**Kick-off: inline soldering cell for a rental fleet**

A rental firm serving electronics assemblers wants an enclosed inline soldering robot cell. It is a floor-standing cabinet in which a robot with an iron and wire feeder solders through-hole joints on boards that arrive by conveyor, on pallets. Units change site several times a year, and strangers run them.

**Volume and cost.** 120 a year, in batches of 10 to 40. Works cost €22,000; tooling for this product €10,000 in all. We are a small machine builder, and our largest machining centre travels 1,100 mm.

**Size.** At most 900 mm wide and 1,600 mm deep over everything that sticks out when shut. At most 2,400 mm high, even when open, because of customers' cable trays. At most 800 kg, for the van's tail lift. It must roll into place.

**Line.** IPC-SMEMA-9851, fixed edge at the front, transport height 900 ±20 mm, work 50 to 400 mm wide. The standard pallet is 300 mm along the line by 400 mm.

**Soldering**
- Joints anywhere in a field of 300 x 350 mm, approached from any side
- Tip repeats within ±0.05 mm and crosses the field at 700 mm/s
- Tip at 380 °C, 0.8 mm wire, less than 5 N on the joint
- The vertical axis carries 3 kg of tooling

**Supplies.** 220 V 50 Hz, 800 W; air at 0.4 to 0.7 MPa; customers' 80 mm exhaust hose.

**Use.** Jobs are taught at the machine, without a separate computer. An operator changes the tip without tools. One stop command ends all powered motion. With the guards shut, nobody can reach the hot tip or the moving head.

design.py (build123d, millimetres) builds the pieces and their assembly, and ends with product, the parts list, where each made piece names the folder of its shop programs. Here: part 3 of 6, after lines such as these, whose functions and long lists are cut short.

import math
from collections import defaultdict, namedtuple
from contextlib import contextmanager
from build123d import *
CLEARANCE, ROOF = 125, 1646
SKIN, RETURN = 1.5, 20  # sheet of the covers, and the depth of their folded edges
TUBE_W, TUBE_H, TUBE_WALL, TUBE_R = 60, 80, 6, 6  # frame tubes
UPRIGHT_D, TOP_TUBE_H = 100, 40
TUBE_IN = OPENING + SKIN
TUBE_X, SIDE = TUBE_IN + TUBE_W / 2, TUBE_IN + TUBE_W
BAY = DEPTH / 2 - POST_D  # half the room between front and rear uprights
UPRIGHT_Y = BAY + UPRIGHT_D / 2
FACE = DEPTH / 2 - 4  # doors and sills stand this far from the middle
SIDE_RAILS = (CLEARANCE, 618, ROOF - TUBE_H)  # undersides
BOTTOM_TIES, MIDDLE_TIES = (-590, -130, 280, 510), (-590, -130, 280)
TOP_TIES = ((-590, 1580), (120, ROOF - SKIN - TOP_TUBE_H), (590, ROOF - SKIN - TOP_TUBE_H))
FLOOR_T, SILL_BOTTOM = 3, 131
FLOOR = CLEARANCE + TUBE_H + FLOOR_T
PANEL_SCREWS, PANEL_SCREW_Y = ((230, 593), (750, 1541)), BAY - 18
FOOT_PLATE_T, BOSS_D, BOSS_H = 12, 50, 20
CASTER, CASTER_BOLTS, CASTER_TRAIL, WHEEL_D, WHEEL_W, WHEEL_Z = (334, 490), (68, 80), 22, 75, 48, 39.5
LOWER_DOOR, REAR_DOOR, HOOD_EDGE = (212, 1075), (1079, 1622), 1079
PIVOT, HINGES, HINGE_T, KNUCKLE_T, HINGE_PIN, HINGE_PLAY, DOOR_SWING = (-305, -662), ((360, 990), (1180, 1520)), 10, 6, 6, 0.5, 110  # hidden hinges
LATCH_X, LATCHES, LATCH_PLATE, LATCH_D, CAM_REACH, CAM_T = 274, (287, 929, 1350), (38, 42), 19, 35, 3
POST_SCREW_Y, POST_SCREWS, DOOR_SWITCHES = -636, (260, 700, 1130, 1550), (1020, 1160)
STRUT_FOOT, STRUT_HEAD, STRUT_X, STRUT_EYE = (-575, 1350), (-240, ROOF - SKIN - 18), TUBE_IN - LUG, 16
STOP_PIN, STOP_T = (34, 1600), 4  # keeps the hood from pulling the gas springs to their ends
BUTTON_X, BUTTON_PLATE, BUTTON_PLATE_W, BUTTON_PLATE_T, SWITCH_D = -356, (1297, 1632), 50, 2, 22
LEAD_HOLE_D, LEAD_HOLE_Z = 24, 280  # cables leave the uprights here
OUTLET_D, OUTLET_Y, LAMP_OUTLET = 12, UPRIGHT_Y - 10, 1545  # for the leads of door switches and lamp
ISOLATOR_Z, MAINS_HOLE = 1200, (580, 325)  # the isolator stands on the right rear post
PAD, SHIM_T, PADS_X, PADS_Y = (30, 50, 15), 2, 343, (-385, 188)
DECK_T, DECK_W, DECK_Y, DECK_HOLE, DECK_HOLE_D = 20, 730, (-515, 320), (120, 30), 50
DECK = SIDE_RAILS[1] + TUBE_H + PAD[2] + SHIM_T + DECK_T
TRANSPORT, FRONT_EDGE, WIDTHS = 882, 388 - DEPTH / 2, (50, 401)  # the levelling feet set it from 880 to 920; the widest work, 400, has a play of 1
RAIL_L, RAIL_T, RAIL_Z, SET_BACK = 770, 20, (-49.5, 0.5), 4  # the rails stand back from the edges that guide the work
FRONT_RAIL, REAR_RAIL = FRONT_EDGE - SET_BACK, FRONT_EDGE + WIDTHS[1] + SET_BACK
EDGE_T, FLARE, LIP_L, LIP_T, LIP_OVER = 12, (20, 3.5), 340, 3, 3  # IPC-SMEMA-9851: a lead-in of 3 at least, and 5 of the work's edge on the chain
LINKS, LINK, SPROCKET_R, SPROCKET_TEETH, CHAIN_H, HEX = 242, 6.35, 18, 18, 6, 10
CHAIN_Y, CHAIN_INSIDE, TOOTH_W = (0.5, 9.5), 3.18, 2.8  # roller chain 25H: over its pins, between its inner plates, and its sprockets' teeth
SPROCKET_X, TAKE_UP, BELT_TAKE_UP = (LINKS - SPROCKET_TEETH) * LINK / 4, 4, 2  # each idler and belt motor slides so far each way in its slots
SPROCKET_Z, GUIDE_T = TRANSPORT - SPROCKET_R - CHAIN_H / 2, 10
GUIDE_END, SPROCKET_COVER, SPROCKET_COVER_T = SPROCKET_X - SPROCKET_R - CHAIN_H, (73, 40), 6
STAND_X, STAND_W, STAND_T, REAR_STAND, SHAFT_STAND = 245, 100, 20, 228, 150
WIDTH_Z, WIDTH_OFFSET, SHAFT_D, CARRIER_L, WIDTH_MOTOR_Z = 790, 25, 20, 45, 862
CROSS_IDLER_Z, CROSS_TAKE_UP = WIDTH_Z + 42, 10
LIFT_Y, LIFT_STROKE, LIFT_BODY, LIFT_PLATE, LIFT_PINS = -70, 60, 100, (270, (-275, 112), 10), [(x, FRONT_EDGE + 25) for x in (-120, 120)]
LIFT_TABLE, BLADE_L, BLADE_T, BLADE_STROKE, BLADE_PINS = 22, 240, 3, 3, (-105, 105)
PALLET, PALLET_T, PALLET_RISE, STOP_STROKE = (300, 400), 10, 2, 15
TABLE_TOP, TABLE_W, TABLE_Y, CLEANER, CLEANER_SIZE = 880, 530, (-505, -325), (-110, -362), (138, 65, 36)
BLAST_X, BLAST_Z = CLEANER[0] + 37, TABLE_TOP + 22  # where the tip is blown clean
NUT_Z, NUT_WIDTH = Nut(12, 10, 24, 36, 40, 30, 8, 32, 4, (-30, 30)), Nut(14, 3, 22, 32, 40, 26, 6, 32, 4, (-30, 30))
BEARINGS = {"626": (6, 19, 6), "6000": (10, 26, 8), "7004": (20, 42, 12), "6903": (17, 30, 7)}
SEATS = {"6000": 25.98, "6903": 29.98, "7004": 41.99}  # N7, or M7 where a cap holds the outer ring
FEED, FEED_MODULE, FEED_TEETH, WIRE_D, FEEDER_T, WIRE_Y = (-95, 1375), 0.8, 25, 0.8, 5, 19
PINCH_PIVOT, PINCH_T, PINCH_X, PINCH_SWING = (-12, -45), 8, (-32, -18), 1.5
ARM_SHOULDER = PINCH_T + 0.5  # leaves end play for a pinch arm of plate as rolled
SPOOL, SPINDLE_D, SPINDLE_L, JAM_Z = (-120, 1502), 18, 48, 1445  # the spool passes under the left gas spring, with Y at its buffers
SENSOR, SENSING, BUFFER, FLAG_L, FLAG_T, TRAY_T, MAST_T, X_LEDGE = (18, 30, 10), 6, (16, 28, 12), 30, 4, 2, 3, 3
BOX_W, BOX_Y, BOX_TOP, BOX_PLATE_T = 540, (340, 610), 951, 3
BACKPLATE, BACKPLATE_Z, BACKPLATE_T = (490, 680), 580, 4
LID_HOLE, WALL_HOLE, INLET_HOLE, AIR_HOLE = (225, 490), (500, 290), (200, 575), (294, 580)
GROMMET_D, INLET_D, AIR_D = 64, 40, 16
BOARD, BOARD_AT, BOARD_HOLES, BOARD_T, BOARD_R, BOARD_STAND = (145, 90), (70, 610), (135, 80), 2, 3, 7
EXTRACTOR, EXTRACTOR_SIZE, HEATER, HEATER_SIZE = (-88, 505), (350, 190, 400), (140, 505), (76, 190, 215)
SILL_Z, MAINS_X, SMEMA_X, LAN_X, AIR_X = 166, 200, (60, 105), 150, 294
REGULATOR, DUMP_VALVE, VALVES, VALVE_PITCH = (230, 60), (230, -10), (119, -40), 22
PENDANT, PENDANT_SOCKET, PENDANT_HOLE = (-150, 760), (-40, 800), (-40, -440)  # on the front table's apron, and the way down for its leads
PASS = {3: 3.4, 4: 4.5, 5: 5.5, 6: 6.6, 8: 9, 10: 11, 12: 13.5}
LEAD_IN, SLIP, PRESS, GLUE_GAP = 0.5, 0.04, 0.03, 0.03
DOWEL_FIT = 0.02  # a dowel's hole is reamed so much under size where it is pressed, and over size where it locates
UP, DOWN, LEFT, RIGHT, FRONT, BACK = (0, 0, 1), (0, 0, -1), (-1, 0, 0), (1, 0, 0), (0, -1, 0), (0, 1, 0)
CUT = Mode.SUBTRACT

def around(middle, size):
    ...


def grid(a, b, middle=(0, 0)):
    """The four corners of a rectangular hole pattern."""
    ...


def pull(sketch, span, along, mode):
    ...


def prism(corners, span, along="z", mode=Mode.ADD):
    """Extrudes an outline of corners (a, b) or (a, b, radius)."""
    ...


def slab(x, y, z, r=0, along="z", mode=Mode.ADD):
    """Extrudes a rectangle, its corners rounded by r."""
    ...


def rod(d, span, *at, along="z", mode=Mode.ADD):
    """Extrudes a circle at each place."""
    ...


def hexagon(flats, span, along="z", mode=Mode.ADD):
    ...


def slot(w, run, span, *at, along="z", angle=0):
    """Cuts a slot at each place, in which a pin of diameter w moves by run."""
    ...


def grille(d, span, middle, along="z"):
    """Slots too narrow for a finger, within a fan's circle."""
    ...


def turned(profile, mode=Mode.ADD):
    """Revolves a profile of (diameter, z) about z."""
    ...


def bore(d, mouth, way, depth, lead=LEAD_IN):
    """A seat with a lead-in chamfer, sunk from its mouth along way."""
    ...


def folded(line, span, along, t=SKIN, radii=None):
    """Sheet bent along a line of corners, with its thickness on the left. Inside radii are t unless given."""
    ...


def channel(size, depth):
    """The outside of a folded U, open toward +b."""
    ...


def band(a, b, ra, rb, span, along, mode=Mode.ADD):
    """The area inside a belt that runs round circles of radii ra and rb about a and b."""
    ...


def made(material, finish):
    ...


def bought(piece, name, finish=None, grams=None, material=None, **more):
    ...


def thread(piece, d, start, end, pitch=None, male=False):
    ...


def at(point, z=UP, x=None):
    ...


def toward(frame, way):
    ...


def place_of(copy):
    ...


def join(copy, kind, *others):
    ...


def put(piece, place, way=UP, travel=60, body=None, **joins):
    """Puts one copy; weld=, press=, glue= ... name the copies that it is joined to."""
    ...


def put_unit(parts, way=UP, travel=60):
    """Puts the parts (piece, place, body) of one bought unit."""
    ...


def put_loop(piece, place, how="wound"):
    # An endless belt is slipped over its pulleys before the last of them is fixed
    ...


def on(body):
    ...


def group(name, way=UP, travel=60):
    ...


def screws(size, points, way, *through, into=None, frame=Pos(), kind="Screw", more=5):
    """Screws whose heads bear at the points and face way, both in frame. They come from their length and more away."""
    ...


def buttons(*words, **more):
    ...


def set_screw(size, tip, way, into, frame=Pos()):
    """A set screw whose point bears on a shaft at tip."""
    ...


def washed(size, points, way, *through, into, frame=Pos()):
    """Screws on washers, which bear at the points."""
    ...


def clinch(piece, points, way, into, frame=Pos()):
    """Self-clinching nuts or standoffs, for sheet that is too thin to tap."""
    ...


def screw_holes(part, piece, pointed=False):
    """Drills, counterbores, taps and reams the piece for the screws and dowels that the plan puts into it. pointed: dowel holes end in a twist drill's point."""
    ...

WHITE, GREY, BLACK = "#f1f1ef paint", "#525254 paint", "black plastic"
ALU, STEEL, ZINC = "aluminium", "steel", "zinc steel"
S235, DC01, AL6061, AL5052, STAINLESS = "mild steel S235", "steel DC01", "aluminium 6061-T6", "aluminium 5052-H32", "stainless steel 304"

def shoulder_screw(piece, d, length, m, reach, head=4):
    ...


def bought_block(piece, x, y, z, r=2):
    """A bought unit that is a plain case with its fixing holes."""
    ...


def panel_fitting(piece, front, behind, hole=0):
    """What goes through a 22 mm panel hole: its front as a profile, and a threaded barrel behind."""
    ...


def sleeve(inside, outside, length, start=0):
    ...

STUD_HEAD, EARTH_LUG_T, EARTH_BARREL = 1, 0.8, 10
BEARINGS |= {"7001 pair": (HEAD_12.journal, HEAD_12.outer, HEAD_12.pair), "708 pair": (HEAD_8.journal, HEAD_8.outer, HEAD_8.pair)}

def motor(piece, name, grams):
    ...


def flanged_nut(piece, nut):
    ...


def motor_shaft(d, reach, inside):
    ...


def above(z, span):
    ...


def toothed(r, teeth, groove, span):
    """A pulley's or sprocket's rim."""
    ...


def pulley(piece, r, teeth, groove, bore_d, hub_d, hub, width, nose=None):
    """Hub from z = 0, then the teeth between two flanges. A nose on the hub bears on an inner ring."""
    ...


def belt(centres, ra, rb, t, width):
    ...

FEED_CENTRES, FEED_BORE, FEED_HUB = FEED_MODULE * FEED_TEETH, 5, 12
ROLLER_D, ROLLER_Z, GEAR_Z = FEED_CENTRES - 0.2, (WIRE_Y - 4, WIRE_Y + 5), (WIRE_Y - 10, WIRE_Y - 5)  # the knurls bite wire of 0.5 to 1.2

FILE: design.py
def stepper(piece, side, length, pilot, shaft):
    """Face at z = 0, shaft toward -z."""
    with BuildPart() as p:
        slab(side, side, (0, length))
        chamfer(p.edges().filter_by(Axis.Z), side / 12)
        rod(pilot, (-2, 0))
        rod(shaft + 0.1, (-2, 25), mode=CUT)
        screw_holes(p, piece)
    return p.part


def make_feed_motor():
    return stepper("Feed motor", 42, 34, 22, FEED_BORE)


def make_feed_motor_shaft():
    return motor_shaft(FEED_BORE - 0.02, 24, 24.9)


def make_wheel_pin():
    return shoulder_screw("Wheel pin", FEED_BORE - SLIP, ROLLER_Z[1] - PINCH_T + 0.1, 4, 5)


def make_arm_pin():
    return shoulder_screw("Arm pin", FEED_BORE - SLIP, ARM_SHOULDER, 4, 5)


def make_jam_sensor():
    with BuildPart() as p:
        slab(34, 26, (0, WIRE_Y + 7), 2)
        rod(2, 26, (0, WIRE_Y), along="y", mode=CUT)
        screw_holes(p, "Jam sensor")
    return p.part


def make_spool():
    wound, top = 2 * (FEED[0] - SPOOL[0]) - WIRE_D, SPINDLE_L - 0.3
    with BuildPart() as p:
        turned([(SPINDLE_D + 0.3, 2.2), (62, 2.2), (62, 5), (wound, 5), (wound, top - 3), (62, top - 3), (62, top), (SPINDLE_D + 0.3, top)])
    return p.part


def make_spool_knob():
    with BuildPart() as p:
        turned([(0, -10), (6, -10), (6, 0), (28, 0), (28, 8), (26, 10), (0, 10)])
    thread("Spool knob", 6, (0, 0, 0), (0, 0, -10), male=True)
    return p.part


# ================================================================ conveyor
def chain_rail(part, piece, hand):
    """About its inner face, at the height of the chain. The drive sprocket's bearing lies toward hand, the idler's slot at the other end."""
    (_, outer, width), z = BEARINGS["6903"], SPROCKET_Z - TRANSPORT
    slab(RAIL_L, (-RAIL_T, 0), RAIL_Z)
    bore(SEATS["6903"], (hand * SPROCKET_X, 0, z), FRONT, width)
    rod(outer - 6, (-RAIL_T, 0), (hand * SPROCKET_X, z), along="y", mode=CUT)
    slot(7, 2 * TAKE_UP, (-RAIL_T, 0), (-hand * SPROCKET_X, z), along="y")
    screw_holes(part, piece)


@made(AL6061, "#2a2b2d paint")
def make_conveyor_rail():
    with BuildPart() as p:
        chain_rail(p, "Conveyor rail", 1)
    return p.part


@made(AL6061, "#2a2b2d paint")
def make_moving_rail():
    with BuildPart() as p:
        chain_rail(p, "Moving rail", -1)
    return p.part


@made("acetal (POM)", BLACK)
def make_edge_guide():
    """Lies on a rail and guides the work's edge; both ends are flared."""
    end, back, (run, flare) = RAIL_L / 2, 2 - RAIL_T, FLARE
    with BuildPart() as p:
        prism([(-end, back), (end, back), (end, SET_BACK - flare), (end - run, SET_BACK), (run - end, SET_BACK), (-end, SET_BACK - flare)], (0, EDGE_T))
        screw_holes(p, "Edge guide")
    return p.part


@made(STAINLESS, "stainless steel")
def make_hold_down_lip():
    """Stalls the lift short of its switch if a pallet rides on the pins' points."""
    with BuildPart() as p:
        slab(LIP_L, (2 - RAIL_T, SET_BACK + LIP_OVER), (0, LIP_T), 3)
        screw_holes(p, "Hold down lip")
    return p.part


BLADE_Z = (DECK + LIFT_TABLE + LIFT_PLATE[2] + LIFT_STROKE - BLADE_STROKE, TRANSPORT + PALLET_RISE - BLADE_STROKE)
BLADE_PIN_D, BLADE_PLAY = 6, 0.3


@made(STAINLESS, "stainless steel")
def make_lifter_blade():
    """Hangs in two slots on the moving rail. At any width the lift plate meets its foot, and it raises the pallet's rear edge."""
    with BuildPart() as p:
        slab(BLADE_L, (0, BLADE_T), above(SPROCKET_Z, BLADE_Z), 3, "y")
        slot(BLADE_PIN_D + BLADE_PLAY, BLADE_STROKE, (0, BLADE_T), *[(x, -(BLADE_STROKE + BLADE_PLAY) / 2) for x in BLADE_PINS], along="y", angle=90)
    return p.part


@made("acetal (POM)", BLACK)
def make_chain_guide():
    with BuildPart() as p:
        slab(2 * GUIDE_END, (0, GUIDE_T), 2 * SPROCKET_R - CHAIN_H - 0.3, 4, "y")
        screw_holes(p, "Chain guide")
    return p.part


def sprocket_cover(part, piece):
    """Keeps fingers that come through a port from the chain's nip. About the sprocket's axis, on the chain guide's face."""
    (length, height), end = SPROCKET_COVER, RAIL_L / 2 - SPROCKET_X
    root, top = end - length, height / 2
    prism([(end, -top, 3), (end, top, 3), (root + 18, top, 20), (root, top - 7, 3), (root, 7 - top, 3), (root + 18, -top, 20)], (0, SPROCKET_COVER_T), "y")
    slab((GUIDE_END - SPROCKET_X - 2, end), (0, SPROCKET_COVER_T / 2), height, mode=CUT)
    screw_holes(part, piece)


@made("acetal (POM)", BLACK)
def make_idler_cover():
    with BuildPart() as p:
        sprocket_cover(p, "Idler cover")
    return p.part


@made("acetal (POM)", BLACK)
def make_drive_cover():
    with BuildPart() as p:
        sprocket_cover(p, "Drive cover")
        rod(HEX + 4, (0, SPROCKET_COVER_T), along="y", mode=CUT)
    return p.part


STAND_H, SHAFT_Z = TRANSPORT + RAIL_Z[0] - DECK, WIDTH_Z - DECK


def stand_seats(hand):
    """Seats for the guide shaft and the screw's bearing, whose pocket opens toward +y; hand is 1 with the shaft toward +x."""
    _, outer, width = BEARINGS["6000"]
    bore(SHAFT_D + DOWEL_FIT, (hand * WIDTH_OFFSET, 0, SHAFT_Z), FRONT, STAND_T)
    bore(SEATS["6000"], (-hand * WIDTH_OFFSET, 0, SHAFT_Z), FRONT, width)
    rod(outer - 6, (-STAND_T, 0), (-hand * WIDTH_OFFSET, SHAFT_Z), along="y", mode=CUT)


@made(AL6061, ALU)
def make_right_stand():
    with BuildPart() as p:
        slab(STAND_W, (-STAND_T, 0), (0, STAND_H))
        stand_seats(1)
        screw_holes(p, "Right stand")
    return p.part


@made(AL6061, ALU)
def make_left_stand():
    with BuildPart() as p:
        slab(STAND_W, (-STAND_T, 0), (0, STAND_H))
        stand_seats(-1)
        screw_holes(p, "Left stand")
    return p.part


MOTOR_WEB, WIDTH_PILOT, WIDTH_BOLTS, BUSHING_D = 6, 38.1, 47.1, 32  # NEMA 23


@made(AL6061, ALU)
def make_motor_stand():
    """The right rear stand, with a web above the screw, in whose slots the width motor tensions its belt."""
    z, x = WIDTH_MOTOR_Z - DECK, (-STAND_W / 2, STAND_W / 2 + 8)
    with BuildPart() as p:
        slab(x, (-STAND_T, 0), (0, z - 32))
        slab(x, (-STAND_T, MOTOR_WEB - STAND_T), (0, z + 32))
        stand_seats(-1)
        slot(WIDTH_PILOT + 0.2, 2 * BELT_TAKE_UP, (-STAND_T, 0), (WIDTH_OFFSET, z), along="y", angle=90)
        slot(PASS[4], 2 * BELT_TAKE_UP, (-STAND_T, 0), *grid(WIDTH_BOLTS, WIDTH_BOLTS, (WIDTH_OFFSET, z)), along="y", angle=90)
        screw_holes(p, "Motor stand")
    return p.part


@made(AL6061, ALU)
def make_shaft_stand():
    _, outer, width = BEARINGS["6903"]
    z = SPROCKET_Z - DECK
    with BuildPart() as p:
        slab((-27, 22), (0, 16), (0, z + 22))
        bore(SEATS["6903"], (0, 0, z), BACK, width)
        rod(outer - 6, (0, 16), (0, z), along="y", mode=CUT)
        screw_holes(p, "Shaft stand")
    return p.part


def carrier(part, piece, hand):
    """Rides on the guide shaft under the rear rail; its underside passes the home sensor."""
    slab(STAND_W, (0, CARRIER_L), (SENSOR[2] + 2 - SHAFT_Z, STAND_H - SHAFT_Z))
    bore(BUSHING_D + GLUE_GAP, (hand * WIDTH_OFFSET, CARRIER_L, 0), FRONT, CARRIER_L)
    bore(NUT_WIDTH.d, (-hand * WIDTH_OFFSET, CARRIER_L, 0), FRONT, CARRIER_L)
    screw_holes(part, piece)


@made(AL6061, ALU)
def make_right_carrier():
    with BuildPart() as p:
        carrier(p, "Right carrier", 1)
    return p.part


@made(AL6061, ALU)
def make_left_carrier():
    with BuildPart() as p:
        carrier(p, "Left carrier", -1)
    return p.part


WIDTH_SPAN, DRIVE_SHAFT = REAR_STAND - FRONT_RAIL, (FRONT_RAIL - RAIL_T - 42, SHAFT_STAND + 14)


@made("hardened shaft steel", "chrome")
def make_guide_shaft():
    with BuildPart() as p:
        rod(SHAFT_D, (-STAND_T, WIDTH_SPAN + STAND_T))
        chamfer(p.edges().filter_by(GeomType.CIRCLE), LEAD_IN)
    return p.part


BRACKET_T = 3


@made(DC01, ZINC)
def make_idler_bracket():
    """Carries the cross belt's idler in a slot."""
    z = CROSS_IDLER_Z - DECK
    with BuildPart() as p:
        folded([(0, z + 22), (0, 0), (28, 0)], 40, "x", BRACKET_T)
        slot(PASS[6], 2 * CROSS_TAKE_UP, (0, BRACKET_T), (0, z), along="y", angle=90)
        screw_holes(p, "Idler bracket")
    return p.part


@made("steel C45", STEEL)
def make_drive_shaft():
    with BuildPart() as p:
        hexagon(HEX, (0, DRIVE_SHAFT[1] - DRIVE_SHAFT[0]))
    return p.part


for part, finish, material in (("Width screw", STEEL, "steel"), ("Width nut", "bronze", "bronze")):
    bought(part, "lead screw Tr14 x 3, ends machined, with flanged nut", finish, material=material)
motor("Width motor", "stepper motor NEMA 23, 24 V 2.8 A, 0.9 N m", 680)
for part, finish, grams in (("Transport motor", BLACK, 560), ("Transport sleeve", STEEL, 60)):
    bought(part, "stepper motor NEMA 17, 24 V 1.7 A, with 5:1 worm gearbox, hollow hexagon output", finish, grams)
bought("Ball bushing", "linear ball bushing LM20UU", STEEL, 90)
bought("Shaft collar", "shaft collar 20 x 36 x 14", "blackened steel", material="steel")
bought("Width pulley", "timing pulley HTD 3M, 24 teeth, bore 8", ALU, material="aluminium")
bought("Motor belt", "timing belt HTD 216-3M x 6", "black rubber", 4, "rubber")
bought("Cross belt", "timing belt HTD 960-3M x 6", "black rubber", 16, "rubber")
bought("Sprocket", "chain sprocket 25H, 18 teeth, hexagon bore 10", STEEL, material="steel")
for part in ("Idler sprocket", "Sprocket hub"):
    bought(part, "idler sprocket 25H, 18 teeth, ball bearing on a hub tapped M6", STEEL, material="steel")
for part, material in (("Idler pulley", "aluminium"), ("Pulley hub", "steel")):
    bought(part, "idler pulley HTD 3M, 24 teeth, ball bearing on a hub tapped M6", material, material=material)
bought("Blade pin", "precision shoulder screw 6 x 13.3, M5 x 8", STEEL, 7)
bought("Transport chain", f"roller chain 25H, {LINKS} links", "#4b4b4d paint", 260)
bought("Hex bush", "bush 17 with hexagon bore 10", STEEL, material="steel")
bought("Board sensor", "diffuse photoelectric sensor 24 V, looking up", BLACK, 15)
PULLEY_R, PULLEY_HUB, PULLEY_W, IDLER_HUB = 11.1, 8, 8, (12, 12)
CHAIN_MID = sum(CHAIN_Y) / 2


def make_width_screw():
    far = WIDTH_SPAN + STAND_T + 2 * (PULLEY_HUB + PULLEY_W + 2) + 1
    with BuildPart() as p:
        turned([(0, -10), (9, -10), (10, -9.5), (10, 0), (NUT_WIDTH.screw, 0), (NUT_WIDTH.screw, WIDTH_SPAN), (10, WIDTH_SPAN), (10, WIDTH_SPAN + 10), (8, WIDTH_SPAN + 11), (8, far - 0.5), (7, far), (0, far)])
    return p.part


def make_width_nut():
    return flanged_nut("Width nut", NUT_WIDTH)


def make_width_motor():
    return stepper("Width motor", 57, 56, WIDTH_PILOT - 0.05, 8)


def make_width_motor_shaft():
    return motor_shaft(8, 24, 24.9)


def make_ball_bushing():
    return sleeve(SHAFT_D + 0.03, BUSHING_D, 42)


def make_shaft_collar():
    with BuildPart() as p:
        turned([(SHAFT_D + 0.04, 0), (36, 0), (36, 14), (SHAFT_D + 0.04, 14)])
        screw_holes(p, "Shaft collar")
    return p.part


def make_width_pulley():
    return pulley("Width pulley", PULLEY_R, 24, 1.8, 8, 17, PULLEY_HUB, PULLEY_W)


def make_motor_belt():
    return belt(WIDTH_MOTOR_Z - WIDTH_Z, PULLEY_R, PULLEY_R, 1.2, 6)


def make_cross_belt():
    """Round both screws' pulleys and over the idler, about the right one."""
    span = 2 * (STAND_X - WIDTH_OFFSET)
    with BuildPart() as p:
        for r, mode in ((PULLEY_R + 1.2, Mode.ADD), (PULLEY_R, CUT)):
            with BuildSketch(Plane.XY.offset(-3)) as sketch:
                Polygon((0, 0), (span, 0), (span / 2, CROSS_IDLER_Z - WIDTH_Z), align=None)
                offset(amount=r)
            pull(sketch, 6, "z", mode)
    return p.part


def make_idler_hub(piece):
    with BuildPart() as p:
        rod(IDLER_HUB[0], (0, IDLER_HUB[1]))
        screw_holes(p, piece)
    return p.part


def make_idler_pulley():
    low, high = around(IDLER_HUB[1] / 2, PULLEY_W)
    with BuildPart() as p:
        toothed(PULLEY_R, 24, 1.8, (low, high))
        for flange in ((low - 1, low), (high, high + 1)):
            rod(2 * PULLEY_R + 3, flange)
        rod(IDLER_HUB[0] + 0.1, (0, IDLER_HUB[1]), mode=CUT)
    return p.part


def make_idler_sprocket():
    with BuildPart() as p:
        rod(26, around(CHAIN_MID, 8))
        toothed(SPROCKET_R, SPROCKET_TEETH, 3.4, around(CHAIN_MID, TOOTH_W))
        rod(IDLER_HUB[0] + 0.1, (0, IDLER_HUB[1]), mode=CUT)
    return p.part


def hex_bore(low, high):
    """For the drive shaft, with a lead-in at each end."""
    hexagon(HEX + 0.08, (low, high), mode=CUT)
    for mouth, inward in ((low, 1.5), (high, -1.5)):
        turned([(0, mouth), (HEX + 2.5, mouth), (HEX - 0.5, mouth + inward), (0, mouth + inward)], CUT)


def make_sprocket():
    with BuildPart() as p:
        turned([(0, -9), (16, -9), (17.01, -8.5), (17.01, 0), (20.5, 0), (20.5, GUIDE_T), (0, GUIDE_T)])
        toothed(SPROCKET_R, SPROCKET_TEETH, 3.4, around(CHAIN_MID, TOOTH_W))
        hex_bore(-9, GUIDE_T)
    return p.part


def make_transport_chain():
    """Rollers between two rows of side plates."""
    a, b = (-SPROCKET_X, 0), (SPROCKET_X, 0)
    with BuildPart() as p:
        band(a, b, *[SPROCKET_R + CHAIN_H / 2] * 2, CHAIN_Y, "y")
        band(a, b, *[SPROCKET_R - CHAIN_H / 2] * 2, CHAIN_Y, "y", CUT)
        band(a, b, SPROCKET_R, SPROCKET_R, around(CHAIN_MID, CHAIN_INSIDE), "y", CUT)
    return p.part


def make_hex_bush():
    with BuildPart() as p:
        turned([(0, -9), (16, -9), (17.01, -8.5), (17.01, 0), (20.5, 0), (20.5, 3), (0, 3)])
        hex_bore(-9, 3)
    return p.part


def make_blade_pin():
    return shoulder_screw("Blade pin", BLADE_PIN_D, GUIDE_T + BLADE_T + BLADE_PLAY, 5, 8)


def make_transport_motor():
    with BuildPart() as p:
        slab(42, (-27, 23), (0, 30), 4)
        slab(42, (-85, -27), (0, 42), 4, "y")
        rod(18.1, (0, 30), mode=CUT)
        screw_holes(p, "Transport motor")
    return p.part


def make_transport_sleeve():
    with BuildPart() as p:
        turned([(0, 0.5), (18, 0.5), (18, 30.2), (22, 30.2), (22, 40), (0, 40)])
        hexagon(HEX + 0.04, (0, 40), mode=CUT)
        screw_holes(p, "Transport sleeve")
    return p.part


def make_board_sensor():
    return bought_block("Board sensor", 14, 26, (0, 8), 1)


# ================================================================ lift, stop, table and work
for part, grams in (("Lift cylinder", 1400), ("Lift table", 620)):
    bought(part, "guided pneumatic cylinder 32 x 60 with flange and reed switches", ALU, grams)
for part, finish, grams in (("Stop cylinder", ALU, 280), ("Stop rod", STEEL, 50)):
    bought(part, "pneumatic stopper cylinder 20 x 15 with reed switch", finish, grams)
bought("Pallet", "soldering pallet 300 x 400", "#3a3d44 plastic", 2000, prop=True)
bought("Workpiece", "circuit board with through-hole connectors", "#1f7a3a plastic", 200, prop=True)
bought("Brass wool", "pad of brass wool", "brass", 60)
bought("Tip calibrator", "optical tip calibrator 24 V", "#3d4046 paint", 300)
bought("Blast nozzle", "air blast nozzle M5 with push-in fitting for 4 mm hose", "nickel", 6, "brass")
LIFT_WINDOW, STOP_BODY, PIN_D, PIN_SPIGOT = (116, 50), 128, 6, (12, 4)
PIN_H = TRANSPORT + PALLET_RISE - LIFT_STROKE - DECK - LIFT_TABLE - LIFT_PLATE[2]


def make_lift_cylinder():
    """About the middle of its flange, which lies under the deck."""
    with BuildPart() as p:
        slab(112, 48, (-LIFT_BODY, 0), 3)
        slab(150, 48, (-10, 0), 3)
        rod(16.06, (2 - LIFT_BODY, 0), (-36, 0), (36, 0), mode=CUT)
        turned([(0, 12 - LIFT_BODY), (32.06, 12 - LIFT_BODY), (32.06, 20 + LIFT_STROKE - LIFT_BODY), (14.06, 20 + LIFT_STROKE - LIFT_BODY), (14.06, 0), (0, 0)], CUT)
        screw_holes(p, "Lift cylinder")
    return p.part


def make_lift_table():
    top = DECK_T + LIFT_TABLE
    with BuildPart() as p:
        slab(110, 44, (top - 12, top), 3)
        rod(16, (4 - LIFT_BODY, top), (-36, 0), (36, 0))
        turned([(0, 12 - LIFT_BODY), (32, 12 - LIFT_BODY), (32, 20 - LIFT_BODY), (14, 20 - LIFT_BODY), (14, top), (0, top)])
        screw_holes(p, "Lift table")
    return p.part


@made(AL6061, ALU)
def make_lift_plate():
    """About the cylinder. Its side strips run under the lifter blade at every width."""
    w, span, t = LIFT_PLATE
    with BuildPart() as p:
        slab(w, above(LIFT_Y, span), (0, t), 6)
        for x in (-1, 1):
            for y in ((-170, -40), (40, 150)):
                slab((x * 15, x * 90), y, (0, t), 10, mode=CUT)
        for x, y in LIFT_PINS:
            bore(PIN_SPIGOT[0] + DOWEL_FIT, (x, y - LIFT_Y, t), DOWN, PIN_SPIGOT[1] + 1)
        screw_holes(p, "Lift plate")
    return p.part


@made("stainless steel 303", "stainless steel")
def make_locating_pin():
    """Its shoulder raises the pallet off the chain."""
    (spigot, deep), d = (PIN_SPIGOT[0] - 0.02, PIN_SPIGOT[1]), PIN_D - 0.02
    with BuildPart() as p:
        turned([(0, -deep), (spigot - 1, -deep), (spigot, 0.5 - deep), (spigot, 0), (16, 0), (16, PIN_H - 1), (14, PIN_H), (d, PIN_H), (d, PIN_H + 3), (3.6, PIN_H + 5.5), (0, PIN_H + 5.5)])
        screw_holes(p, "Locating pin")
    return p.part


def make_stop_cylinder():
    with BuildPart() as p:
        slab(30, 28, (0, STOP_BODY), 3)
        turned([(0, 92 - STOP_STROKE), (20.06, 92 - STOP_STROKE), (20.06, 100), (12.06, 100), (12.06, STOP_BODY), (0, STOP_BODY)], CUT)
        screw_holes(p, "Stop cylinder")
    return p.part


def make_stop_rod():
    top = TRANSPORT + PALLET_T - DECK
    with BuildPart() as p:
        turned([(0, 92), (20, 92), (20, 100), (12, 100), (12, top - 1), (10, top), (0, top)])
    return p.part


BOARD_SIZE, JOINT_ROWS = (250, 300, 1.6), ((-80, -100), (60, -100), (-80, 60), (60, 60))


def make_pallet():
    with BuildPart() as p:
        slab(*PALLET, (0, PALLET_T), 4)
        hole, long_hole = ((x, y - (FRONT_RAIL + REAR_RAIL) / 2) for x, y in LIFT_PINS)
        rod(PIN_D + 0.05, (0, PALLET_T), hole, mode=CUT)
        slot(PIN_D + 0.05, 2, (0, PALLET_T), long_hole)
        for x, y in JOINT_ROWS:
            slab(around(x + 10, 44), around(y, 24), (0, PALLET_T), 4, mode=CUT)
    return p.part


def make_workpiece():
    with BuildPart() as p:
        slab(*BOARD_SIZE[:2], (0, BOARD_SIZE[2]), 3)
        for x, y in JOINT_ROWS:
            slab(around(x + 10, 30), around(y, 9), (-5, 0))
        rod(1, (0, 3), *[(x + 5 * k, y) for x, y in JOINT_ROWS for k in range(5)])
    return p.part


APRON_Y = TABLE_Y[0] - 2 * TRAY_T  # its face


@made(DC01, WHITE)
def make_front_table():
    h, w = TABLE_TOP - DECK - TRAY_T, TABLE_W / 2 - TRAY_T
    with BuildPart() as p:
        folded([(-w - 27, 0), (-w, 0), (-w, h), (w, h), (w, 0), (w + 27, 0)], TABLE_Y, "y", TRAY_T)
        folded([(TABLE_Y[0] - TRAY_T, 10), (TABLE_Y[0] - TRAY_T, h), (TABLE_Y[0] + 20, h)], 2 * (w - TRAY_T), "x", TRAY_T)
        rod(SWITCH_D + 0.4, (APRON_Y, TABLE_Y[0]), (PENDANT_SOCKET[0], PENDANT_SOCKET[1] - DECK), along="y", mode=CUT)
        screw_holes(p, "Front table")
    return p.part


@made(STAINLESS, "stainless steel")
def make_cleaner_box():
    length, width, h = CLEANER_SIZE
    with BuildPart() as p:
        folded(channel(length, h), width - 4 * SKIN, "y")
        folded(channel(width, h), length - 4 * SKIN, "x")
        rod(PASS[5], (0, length), (0, BLAST_Z - TABLE_TOP), along="x", mode=CUT)
        screw_holes(p, "Cleaner box")
    return p.part


def make_brass_wool():
    """Catches what is blown off the tip."""
    with BuildPart() as p:
        slab((-49, 15), CLEANER_SIZE[1] - 7, (0, 30), 10)
    return p.part


BLAST_FITTING = 14


def make_blast_nozzle():
    """Its shoulder at z = 0, blowing toward -z."""
    with BuildPart() as p:
        turned([(1.2, -22), (2, -22), (3, -20), (3, -9), (5, -9), (5, 0), (9.5, 0), (9.5, BLAST_FITTING), (4, BLAST_FITTING), (4, 3), (1.2, 3)])
    thread("Blast nozzle", 5, (0, 0, 0), (0, 0, -9), male=True)
    return p.part


def make_tip_calibrator():
    with BuildPart() as p:
        slab(80, 56, (0, 22), 4)
        rod(30, (6, 22), mode=CUT)
        screw_holes(p, "Tip calibrator")
    return p.part


# ================================================================ control box
BOX_H, BOX_D = BOX_TOP - FLOOR - 2 * BOX_PLATE_T, BOX_Y[1] - BOX_Y[0]
BOX_Z, BOX_FAN = FLOOR + BOX_PLATE_T, (500, 850)


@made(DC01, "#cfcfcd paint")
def make_box_shell():
    """About the middle of its front wall's lower edge."""
    w = BOX_W / 2
    with BuildPart() as p:
        folded([(RETURN - w, BOX_D), *channel(BOX_W, BOX_D), (w - RETURN, BOX_D)], (0, BOX_H), "z")
        for d, (y, z) in ((GROMMET_D, WALL_HOLE), (LEAD_HOLE_D, MAINS_HOLE)):
            rod(d, around(w, 4 * SKIN), (y - BOX_Y[0], z - BOX_Z), along="x", mode=CUT)
        grille(76, around(-w, 4 * SKIN), (BOX_FAN[0] - BOX_Y[0], BOX_FAN[1] - BOX_Z), "x")
        screw_holes(p, "Box shell")
    return p.part


@made(DC01, "#cfcfcd paint")
def make_box_base():
    with BuildPart() as p:
        slab(BOX_W + 6, (-22, BOX_D + 22), (0, BOX_PLATE_T), 5)
        rod(INLET_D, (0, BOX_PLATE_T), (INLET_HOLE[0], INLET_HOLE[1] - BOX_Y[0]), mode=CUT)
        screw_holes(p, "Box base")
    return p.part


@made(DC01, "#cfcfcd paint")
def make_box_lid():
    with BuildPart() as p:
        slab(BOX_W + 6, (-3, BOX_D + 3), (0, BOX_PLATE_T), 5)
        rod(GROMMET_D, (0, BOX_PLATE_T), (LID_HOLE[0], LID_HOLE[1] - BOX_Y[0]), mode=CUT)
        screw_holes(p, "Box lid")
    return p.part


@made(DC01, "#cfcfcd paint")
def make_box_cover():
    with BuildPart() as p:
        slab(BOX_W, (0, SKIN), (2, BOX_H - 2), 4, "y")
        with BuildSketch(Plane.XZ):
            with Locations((-80, 70)), GridLocations(60, 12, 4, 6):
                SlotOverall(50, 5)
        extrude(amount=-SKIN, mode=CUT)
        screw_holes(p, "Box cover")
    return p.part


@made(S235, ZINC)
def make_backplate():
    with BuildPart() as p:
        slab(*BACKPLATE, (-BACKPLATE_T, 0), 5)
        screw_holes(p, "Backplate")
    return p.part


@made("FR4", "green")
def make_interface_board():
    """Switches the Z brake, the three valves and the stack light for the controller."""
    with BuildPart() as p:
        slab(*BOARD, (0, BOARD_T), BOARD_R)
        rod(3.2, (0, BOARD_T), *grid(*BOARD_HOLES), mode=CUT)
    return p.part


# Units on the backplate: width, height, depth.
WALL_UNITS = {"Servo drive": ((44, 150, 130), "servo drive 220 V 400 W with safe torque off and safely limited speed", BLACK, 800),
              "Stepper drive": ((34, 104, 76), "stepper drive 24 V 4 A", "#2d3138 plastic", 280),
              "Motion controller": ((190, 120, 45), "four-axis motion controller 24 V 8 W", "#4a4f58 paint", 900),
              "Mains filter": ((56, 90, 45), "mains filter 250 V 10 A", ZINC, 420)}
DIN_UNITS = {"Breaker": ((36, 85, 70), "circuit breaker 230 V C10, two poles", "#e4e4e0 plastic", 230),
             "Power supply": ((63, 125, 113), "power supply 230 V to 24 V 10 A", ALU, 1000),
             "Contactor": ((45, 77, 85), "contactor 12 A, four poles and a mirror contact, coil 24 V", "#4d5057 plastic", 480),
             "Safety relay": ((45, 100, 114), "configurable safety relay 24 V, two channels, manual reset, with mode and enabling inputs", "yellow plastic", 280),
             "Plc": ((80, 90, 72), "PLC 24 V, 24 inputs, 16 outputs", "#5a6470 plastic", 350),
             "End bracket": ((12, 44, 20), "end bracket for top-hat rail", "#9a9da2 plastic", 9),
             "Terminal strip": ((110, 50, 45), "terminal strip 230 V 24 A with earth terminals", "#9a9da2 plastic", 260)}
DIN_ROW = ("End bracket", "Plc", "Safety relay", "Power supply", "Contactor", "Contactor", "Breaker", "Terminal strip", "End bracket")
for part, (_, name, finish, grams) in (WALL_UNITS | DIN_UNITS).items():
    bought(part, name, finish, grams)
bought("Din rail", "top-hat rail 35 x 7.5, EN 60715", ZINC, 150)
bought("Board spacer", "nylon spacer 6 x 7 for M3", "white plastic", 0.2)
bought("Isolator", "rotary mains isolator 230 V 20 A, padlockable, 22 mm fixing", "#d8c832 plastic", 110)
bought("Heater controller", "soldering heater controller 230 V 200 W with over-temperature cut-out, RS-485", "#55575b paint", 3200)
for part, finish, grams in (("Fume extractor", "#d9a6dd paint", 12500), ("Extractor lid", "#25c9d4 paint", 1500)):
    bought(part, "tip fume extractor 230 V 100 W, 10 kPa, with filters and a reducer for 8 mm hose", finish, grams)
bought("Air regulator", "filter regulator 0.4 to 0.7 MPa with pressure switch", "#c9cbce paint", 450)
bought("Dump valve", "soft-start and dump valve 24 V, exhausts without current", "#c9cbce paint", 350)
bought("Valve block", "valve block, two 5/2 and one 3/2 solenoid valves 24 V", "#c9cbce paint", 520)
bought("Pendant", "teach pendant 24 V with three-position enabling switch, stop button and coiled plug-in lead", "#e07b26 plastic", 550)
bought("Pendant holder", "wall holder for the teach pendant", BLACK, 110)
PENDANT_SIZE, HOLDER_WALL, REDUCER_H, ISOLATOR_DEPTH = (90, 210, 32), 3, 55, 50


def make_wall_unit(piece):
    w, h, deep = WALL_UNITS[piece][0]
    with BuildPart() as p:
        slab(w, h + 24, (0, 3), 2)
        slab(w, h, (3, deep - 8), 2)
        slab(w - 14, h - 30, (deep - 8, deep))
        screw_holes(p, piece)
    return p.part


def make_din_rail():
    with BuildPart() as p:
        prism([(-17.5, 7.5), (-17.5, 6.5), (-13.5, 6.5), (-13.5, 0), (13.5, 0), (13.5, 6.5), (17.5, 6.5), (17.5, 7.5), (12.5, 7.5), (12.5, 1), (-12.5, 1), (-12.5, 7.5)], BACKPLATE[0] - 20, "x")
        screw_holes(p, "Din rail")
    return p.part


def make_din_unit(piece):
    w, h, deep = DIN_UNITS[piece][0]
    with BuildPart() as p:
        slab(w, h, (4.5, 0.7 * deep))
        slab(w, 0.55 * h, (0.7 * deep, deep))
        prism([(-15.5, 4), (15.5, 4), (15.5, 6.5), (17.5, 6.5), (17.5, 7.5), (-17.5, 7.5), (-17.5, 6.5), (-15.5, 6.5)], w, "x", CUT)
        if piece == "End bracket":
            slab(w, 24, (1, 8))
        screw_holes(p, piece)
    return p.part


def make_board_spacer():
    return sleeve(3.2, 6, BOARD_STAND)


def make_isolator():
    return panel_fitting("Isolator", [(48, 0), (48, 6), (40, 8), (36, 26), (0, 26)], ISOLATOR_DEPTH)


def make_grommet(size):
    d = int(size)
    with BuildPart() as p:
        turned([(d - 5, -2), (d + 6, -2), (d + 6, 0), (d, 0), (d, 5), (d - 5, 5)])
    return p.part


def make_heater_controller():
    return bought_block("Heater controller", *HEATER_SIZE[:2], (0, HEATER_SIZE[2]), 4)


def make_fume_extractor():
    w, deep, h = EXTRACTOR_SIZE
    with BuildPart() as p:
        slab(w - 6, deep - 6, (0, h - 35), 5)
        for x in (-110, 110):
            slab(around(x, 28), deep, (20, h - 35))
        screw_holes(p, "Fume extractor")
    return p.part

def make_extractor_lid():
    w, deep, h = EXTRACTOR_SIZE
    with BuildPart() as p:
        slab(w, deep, (h - 35, h), 5)
        turned([(0, h), (100, h), (100, h + 4), (75, h + 4), (75, h + 30), (12, h + 42), (12, h + REDUCER_H), (0, h + REDUCER_H)])
        for x in (-130, 130):
            slab(around(x, 8), 90, (h, h + 32), 3, "x")
            slab(around(x, 8), 74, (h, h + 24), mode=CUT)
    return p.part


def make_air_regulator():
    with BuildPart() as p:
        slab(70, 44, (0, 3), 3)
        rod(36, (3, 80))
        slab(42, 42, (80, 118), 4)
        rod(30, (118, 150))
        screw_holes(p, "Air regulator")
    return p.part


def make_dump_valve():
    with BuildPart() as p:
        slab(70, 44, (0, 3), 3)
        slab(42, 42, (3, 118), 4)
        slab(22, 30, (118, 150), 2)
        screw_holes(p, "Dump valve")
    return p.part


def make_valve_block():
    with BuildPart() as p:
        slab(92, 60, (0, 20), 2)
        for k in (-1, 0, 1):
            slab(around(k * VALVE_PITCH, 18), 100, (20, 46), 2)
        screw_holes(p, "Valve block")
    return p.part


def make_pendant():
    """About the foot of its grip."""
    w, (_, h, t) = PENDANT_SIZE[0] / 2, PENDANT_SIZE
    with BuildPart() as p:
        prism([(-w, 0, 15), (w, 0, 15), (w, 115, 30), (60, 140, 15), (60, h, 15), (-60, h, 15), (-60, 140, 15), (-w, 115, 30)], (0, t))
        slab(84, (150, 195), (t - 2, t), 3, mode=CUT)
        rod(24, (t, t + 10), (0, 128))
    return p.part


def make_pendant_holder():
    """A pocket with two ears, about the middle of the back edge of its floor's top."""
    (w, _, t), wall = PENDANT_SIZE, HOLDER_WALL
    with BuildPart() as p:
        slab(w + 40, (-wall, 90), (0, wall), 4)
        slab(w + 1 + 2 * wall, (-wall, 90), (0, t + 1 + 2 * wall))
        slab(w + 1, (0, 90), (wall, wall + t + 1), mode=CUT)
        screw_holes(p, "Pendant holder")
    return p.part


# ================================================================ the plan, in the order of assembly
SIDES, TURNED, STILL = (-1, 1), Rot(0, 0, 180), Pos()
CORNERS = {(-1, -1): "Button", (1, -1): "Latch", (-1, 1): "Latch", (1, 1): "Hinge"}


def on_plane(points, level, along="z"):
    """Points (a, b) of a sketch, at a level along the third axis."""
    return [{"x": (level, a, b), "y": (a, level, b), "z": (a, b, level)}[along] for a, b in points]


def corner_place(sx, sy):
    return Pos(sx * TUBE_X, sy * UPRIGHT_Y, CLEARANCE) * (TURNED if sy > 0 else STILL)


def bearing(size, place, housing, shaft_body, way):
    """Presses a bearing into its housing, or slides it in if none is named, and returns the inner ring."""
    outer, inner = put_unit([(f"Outer ring {size}", place), (f"Inner ring {size}", place, shaft_body)], way, 90)
    if housing:
        join(outer, "press", housing)
    return inner


def grommet(d, mouth, way, into):
    bought(f"Grommet {d}", f"ribbed push-in grommet for a {d} mm hole", "black rubber", round(d / 5), "rubber")
    put(f"Grommet {d}", at(mouth, -Vector(way)), way, 20, press=into)


def sensor(place, base, piece="Top sensor"):
    """It senses at its +y end; its screws and its lead are at the other."""
    screws("M3x12", [(x, -8, SENSOR[2] - 3) for x in (-4.5, 4.5)], UP, put(piece, place, toward(place, UP), 20), into=base, frame=place)
    return place


def fitting(parts, way, behind, *further):
    """Puts a unit through a panel hole, and its nut on from behind."""
    copies = put_unit(parts, way)
    put("Switch nut", parts[0][1] * Pos(0, 0, -behind - 4), [Vector(way) * -55, *further])
    return copies


def weld_stud(place, base):
    put("Weld stud", place, toward(place, UP), 20, weld=base)
    return place


def nut_on(stud, grip, travel=20):
    put("Nut M4", stud * Pos(0, 0, STUD_HEAD + grip), toward(stud, UP), travel)


def earth_point(stud, travel=20):
    put("Earth lug", stud * Pos(0, 0, STUD_HEAD), toward(stud, UP), travel)
    nut_on(stud, EARTH_LUG_T, travel)


def earth_screw(place, base):
    put("Earth lug", place, toward(place, UP), 20)
    buttons("M4x8", [(0, 0, EARTH_LUG_T)], UP, into=base, frame=place)
    return place * Pos(0, 0, -STUD_HEAD)


# ---------------------------------------------------------------- frame: MAG welded, then powder coated
uprights, side_rails, cross_rails, roof_rails = {}, {}, {}, []
for sx in SIDES:
    with group(("left", "right")[sx > 0] + " side frame", (sx, 0, 0), 100):
        uprights[sx, -1] = put(f"{CORNERS[sx, -1]} upright", corner_place(sx, -1))
        for level, z in enumerate(SIDE_RAILS):
            side_rails[sx, level] = put("Tray rail" if (sx, level) == (1, 2) else "Side rail", at((sx * TUBE_X, BAY, z + TUBE_H / 2), FRONT), BACK, weld=uprights[sx, -1])
        uprights[sx, 1] = put(f"{CORNERS[sx, 1]} upright", corner_place(sx, 1), BACK, weld=[side_rails[sx, level] for level in range(3)])
for level, places in enumerate((BOTTOM_TIES, MIDDLE_TIES)):
    for y in places:
        tied = [uprights[sx, 1 if y > 0 else -1] if abs(y) > BAY else side_rails[sx, level] for sx in SIDES]
        cross_rails[level, y] = put("Cross rail", at((-TUBE_IN, y, SIDE_RAILS[level] + TUBE_H / 2), RIGHT), UP, 100, weld=tied)
for y, z in TOP_TIES:
    tied = [uprights[sx, 1 if y > 0 else -1] if abs(y) > BAY else side_rails[sx, 2] for sx in SIDES]
    roof_rails.append(put(("Front rail", "Hinge rail", "Rear rail")[len(roof_rails)], at((-TUBE_IN, y, z + TOP_TUBE_H / 2), RIGHT), UP, 100, weld=tied))

foot_plates, panel_lugs, strut_lugs = {}, {}, {}
for (sx, sy), post_kind in CORNERS.items():
    x, y, z = sx * TUBE_X, sy * UPRIGHT_Y, CLEARANCE - FOOT_PLATE_T
    foot_plates[sx, sy] = put("Foot plate", at((x, y, z + FOOT_PLATE_T / 2), (0, 0, -sx * sy), (sx, 0, 0)), DOWN, weld=[uprights[sx, sy], side_rails[sx, 0]])
    put("Foot boss", Pos(x, y, z - BOSS_H), DOWN, weld=foot_plates[sx, sy])
    for z in sum(PANEL_SCREWS, ()):
        panel_lugs[sx, sy, z] = put("Lug", at((sx * (SIDE - SKIN), sy * BAY, z), (0, 0, sx * sy), (-sx, 0, 0)), (sx, 0, 0), weld=uprights[sx, sy])
pads = [put("Deck pad", Pos(sx * PADS_X, y, SIDE_RAILS[1] + TUBE_H), weld=side_rails[sx, 1]) for sx in SIDES for y in PADS_Y]
for sx in SIDES:
    for (y, z), base in ((STOP_PIN, side_rails[sx, 2]), (STRUT_FOOT, uprights[sx, -1])):
        strut_lugs[sx] = put("Strut lug", at((sx * STRUT_X, y, z + 18), (0, sx, 0), (sx, 0, 0)), (-sx, 0, 0), weld=base)
DOORS = {"front door": ("Lower door", STILL, LOWER_DOOR, HINGES[0], LATCHES[:2], (-1, -1)),
         "rear door": ("Lower door", TURNED, LOWER_DOOR, HINGES[0], LATCHES[:2], (1, 1)),
         "upper rear door": ("Rear door", TURNED, REAR_DOOR, HINGES[1], LATCHES[2:], (1, 1))}
hinge_arms = [put("Hinge arm", turn * Pos(*PIVOT, z), toward(turn, FRONT), weld=uprights[corner]) for _, turn, _, hinges, _, corner in DOORS.values() for z in hinges]
door_arms = dict(zip(DOORS, zip(hinge_arms[::2], hinge_arms[1::2])))
frame_studs = {body: weld_stud(turn * at((-TUBE_IN, -575, hinges[0] + 80), RIGHT), uprights[corner]) for body, (_, turn, _, hinges, _, corner) in DOORS.items()}
frame_studs["hood"] = weld_stud(at((-180, TOP_TIES[1][0] - TUBE_W / 2, TOP_TIES[1][1] + TOP_TUBE_H / 2), FRONT, UP), roof_rails[1])
frame_studs["deck"] = weld_stud(at((-240, MIDDLE_TIES[0] + TUBE_W / 2, SIDE_RAILS[1] + TUBE_H / 2), BACK), cross_rails[1, MIDDLE_TIES[0]])

for (sx, sy), plate in foot_plates.items():
    x, y, under = sx * TUBE_X, sy * UPRIGHT_Y, CLEARANCE - FOOT_PLATE_T
    with group(f"foot {sx} {sy}", DOWN, 80):
        put("Levelling foot", Pos(x, y, 0))
        put("Nut M16", Pos(x, y, under - BOSS_H - 14.8), UP, 90)
    swivel = Pos(sx * CASTER[0], sy * CASTER[1], under) * (STILL if sy > 0 else TURNED)
    fork, _ = put_unit([("Caster fork", swivel), ("Caster wheel", swivel * at((0, CASTER_TRAIL, WHEEL_Z - under), RIGHT))], DOWN)
    screws("M8x16", on_plane(grid(*CASTER_BOLTS), -5), DOWN, fork, into=plate, frame=swivel)

for stud in frame_studs.values():
    earth_point(stud)
for (sx, sy), copy in uprights.items():
    grommet(LEAD_HOLE_D, (sx * TUBE_X, sy * BAY, LEAD_HOLE_Z), (0, -sy, 0), copy)
    for z in (*DOOR_SWITCHES, LAMP_OUTLET) * (CORNERS[sx, sy] == "Latch"):
        grommet(OUTLET_D, (sx * TUBE_IN, sy * OUTLET_Y, z), (-sx, 0, 0), copy)
grommet(LEAD_HOLE_D, (TUBE_IN, *MAINS_HOLE), LEFT, uprights[1, 1])
AIR_UNITS = {piece: ((x, y), [(x + sx * half, y) for sx in SIDES]) for piece, (x, y), half in (("Air regulator", REGULATOR, 29), ("Dump valve", DUMP_VALVE, 29), ("Valve block", VALVES, 39))}
BOX_SCREWS = grid(300, BOX_D + 26, (0, sum(BOX_Y) / 2))
with group("floor", [(0, 0, 85), (0, -1500, 0)]):
    floor = put("Floor", Pos(0, 0, FLOOR))
    floor_stud = weld_stud(at((MAINS_X + 45, FACE - 36, FLOOR - FLOOR_T), DOWN), floor)
    earth_point(floor_stud)
    clinch("Clinch M4", on_plane([point for _, points in AIR_UNITS.values() for point in points], FLOOR - FLOOR_T), DOWN, floor)
    clinch("Clinch M5", on_plane(BOX_SCREWS, FLOOR - FLOOR_T), DOWN, floor)
    grommet(AIR_D, (*AIR_HOLE, FLOOR), UP, floor)
    for piece, x in (("Mains inlet", MAINS_X), ("Air inlet", AIR_X), *(("Line socket", x) for x in (LAN_X, *SMEMA_X))):
        fitting([(piece, at((x, FACE, SILL_Z), BACK))], BACK, FLOOR_T)
for y in BOTTOM_TIES:
    buttons("M6x12", [(sx * 295, y, FLOOR) for sx in SIDES], UP, floor, into=cross_rails[0, y])
for (piece, (middle, points)), size, grip in zip(AIR_UNITS.items(), ("M4x8", "M4x8", "M4x25"), (3, 3, 20)):
    screws(size, on_plane(points, FLOOR + grip), UP, put(piece, Pos(*middle, FLOOR)))
shims = [put("Deck shim", place_of(pad) * Pos(0, 0, PAD[2])) for pad in pads]

# ---------------------------------------------------------------- deck with conveyor, lift, stop and table
DECK_UNDER = DECK - DECK_T


def from_below(size, points, into):
    screws(size, on_plane(points, DECK_UNDER), DOWN, deck, into=into)


def pulley_on(place, body, way):
    """A pulley of the width drive, with its set screw."""
    with on(body):
        copy = put("Width pulley", place, way)
        set_screw("M3x4", (0, 4, PULLEY_HUB / 2 - 0.5), BACK, copy, place)
    return copy


def conveyor_rail(piece, place, shaft_body, idler_body, drive_end):
    """A rail with its drive sprocket, its idler on a take-up slot, chain guide, chain and covers."""
    rail, inward, middle = put(piece, place), toward(place, BACK), place * Pos(0, 0, SPROCKET_Z - TRANSPORT)
    seat, take_up = (middle * at((end * SPROCKET_X, 0, 0), BACK) for end in (drive_end, -drive_end))
    ring = bearing("6903", seat * Pos(0, 0, -BEARINGS["6903"][2]), rail, shaft_body, inward)
    sprocket = put("Sprocket", seat, inward, body=shaft_body, press=ring)
    hub, idler = put_unit([("Sprocket hub", take_up), ("Idler sprocket", take_up, idler_body)], inward)
    washed("M6x30", [(0, 0, -RAIL_T)], DOWN, into=hub, frame=take_up)
    guide = put("Chain guide", middle, inward)
    buttons("M4x16", [(x, GUIDE_T, 0) for x in (-260, -140, 140, 260)], BACK, guide, into=rail, frame=middle)
    chain = put_loop("Transport chain", middle, "opened")
    for cover, end in (("Drive cover", drive_end), ("Idler cover", -drive_end)):
        face = middle * Rot(0, 90 - 90 * end, 0) * Pos(SPROCKET_X, GUIDE_T, 0)
        buttons("M4x25", [(GUIDE_END - SPROCKET_X - 10, SPROCKET_COVER_T, z) for z in (-7, 7)], BACK, put(cover, face, inward), guide, into=rail, frame=face)
    return rail, guide, [sprocket, idler], chain


def edge_guide(rail):
    top, y = place_of(rail) * Pos(0, 0, RAIL_Z[1]), 1 - RAIL_T / 2
    guide = put("Edge guide", top)
    buttons("M4x20", [(x, y, EDGE_T) for x in (-300, 300)], UP, guide, into=rail, frame=top)
    buttons("M4x25", [(x, y, EDGE_T + LIP_T) for x in (-155, 0, 155)], UP, put("Hold down lip", top * Pos(0, 0, EDGE_T)), guide, into=rail, frame=top)


WIDTH_BODIES = {-1: "left width screw", 1: "right width screw"}
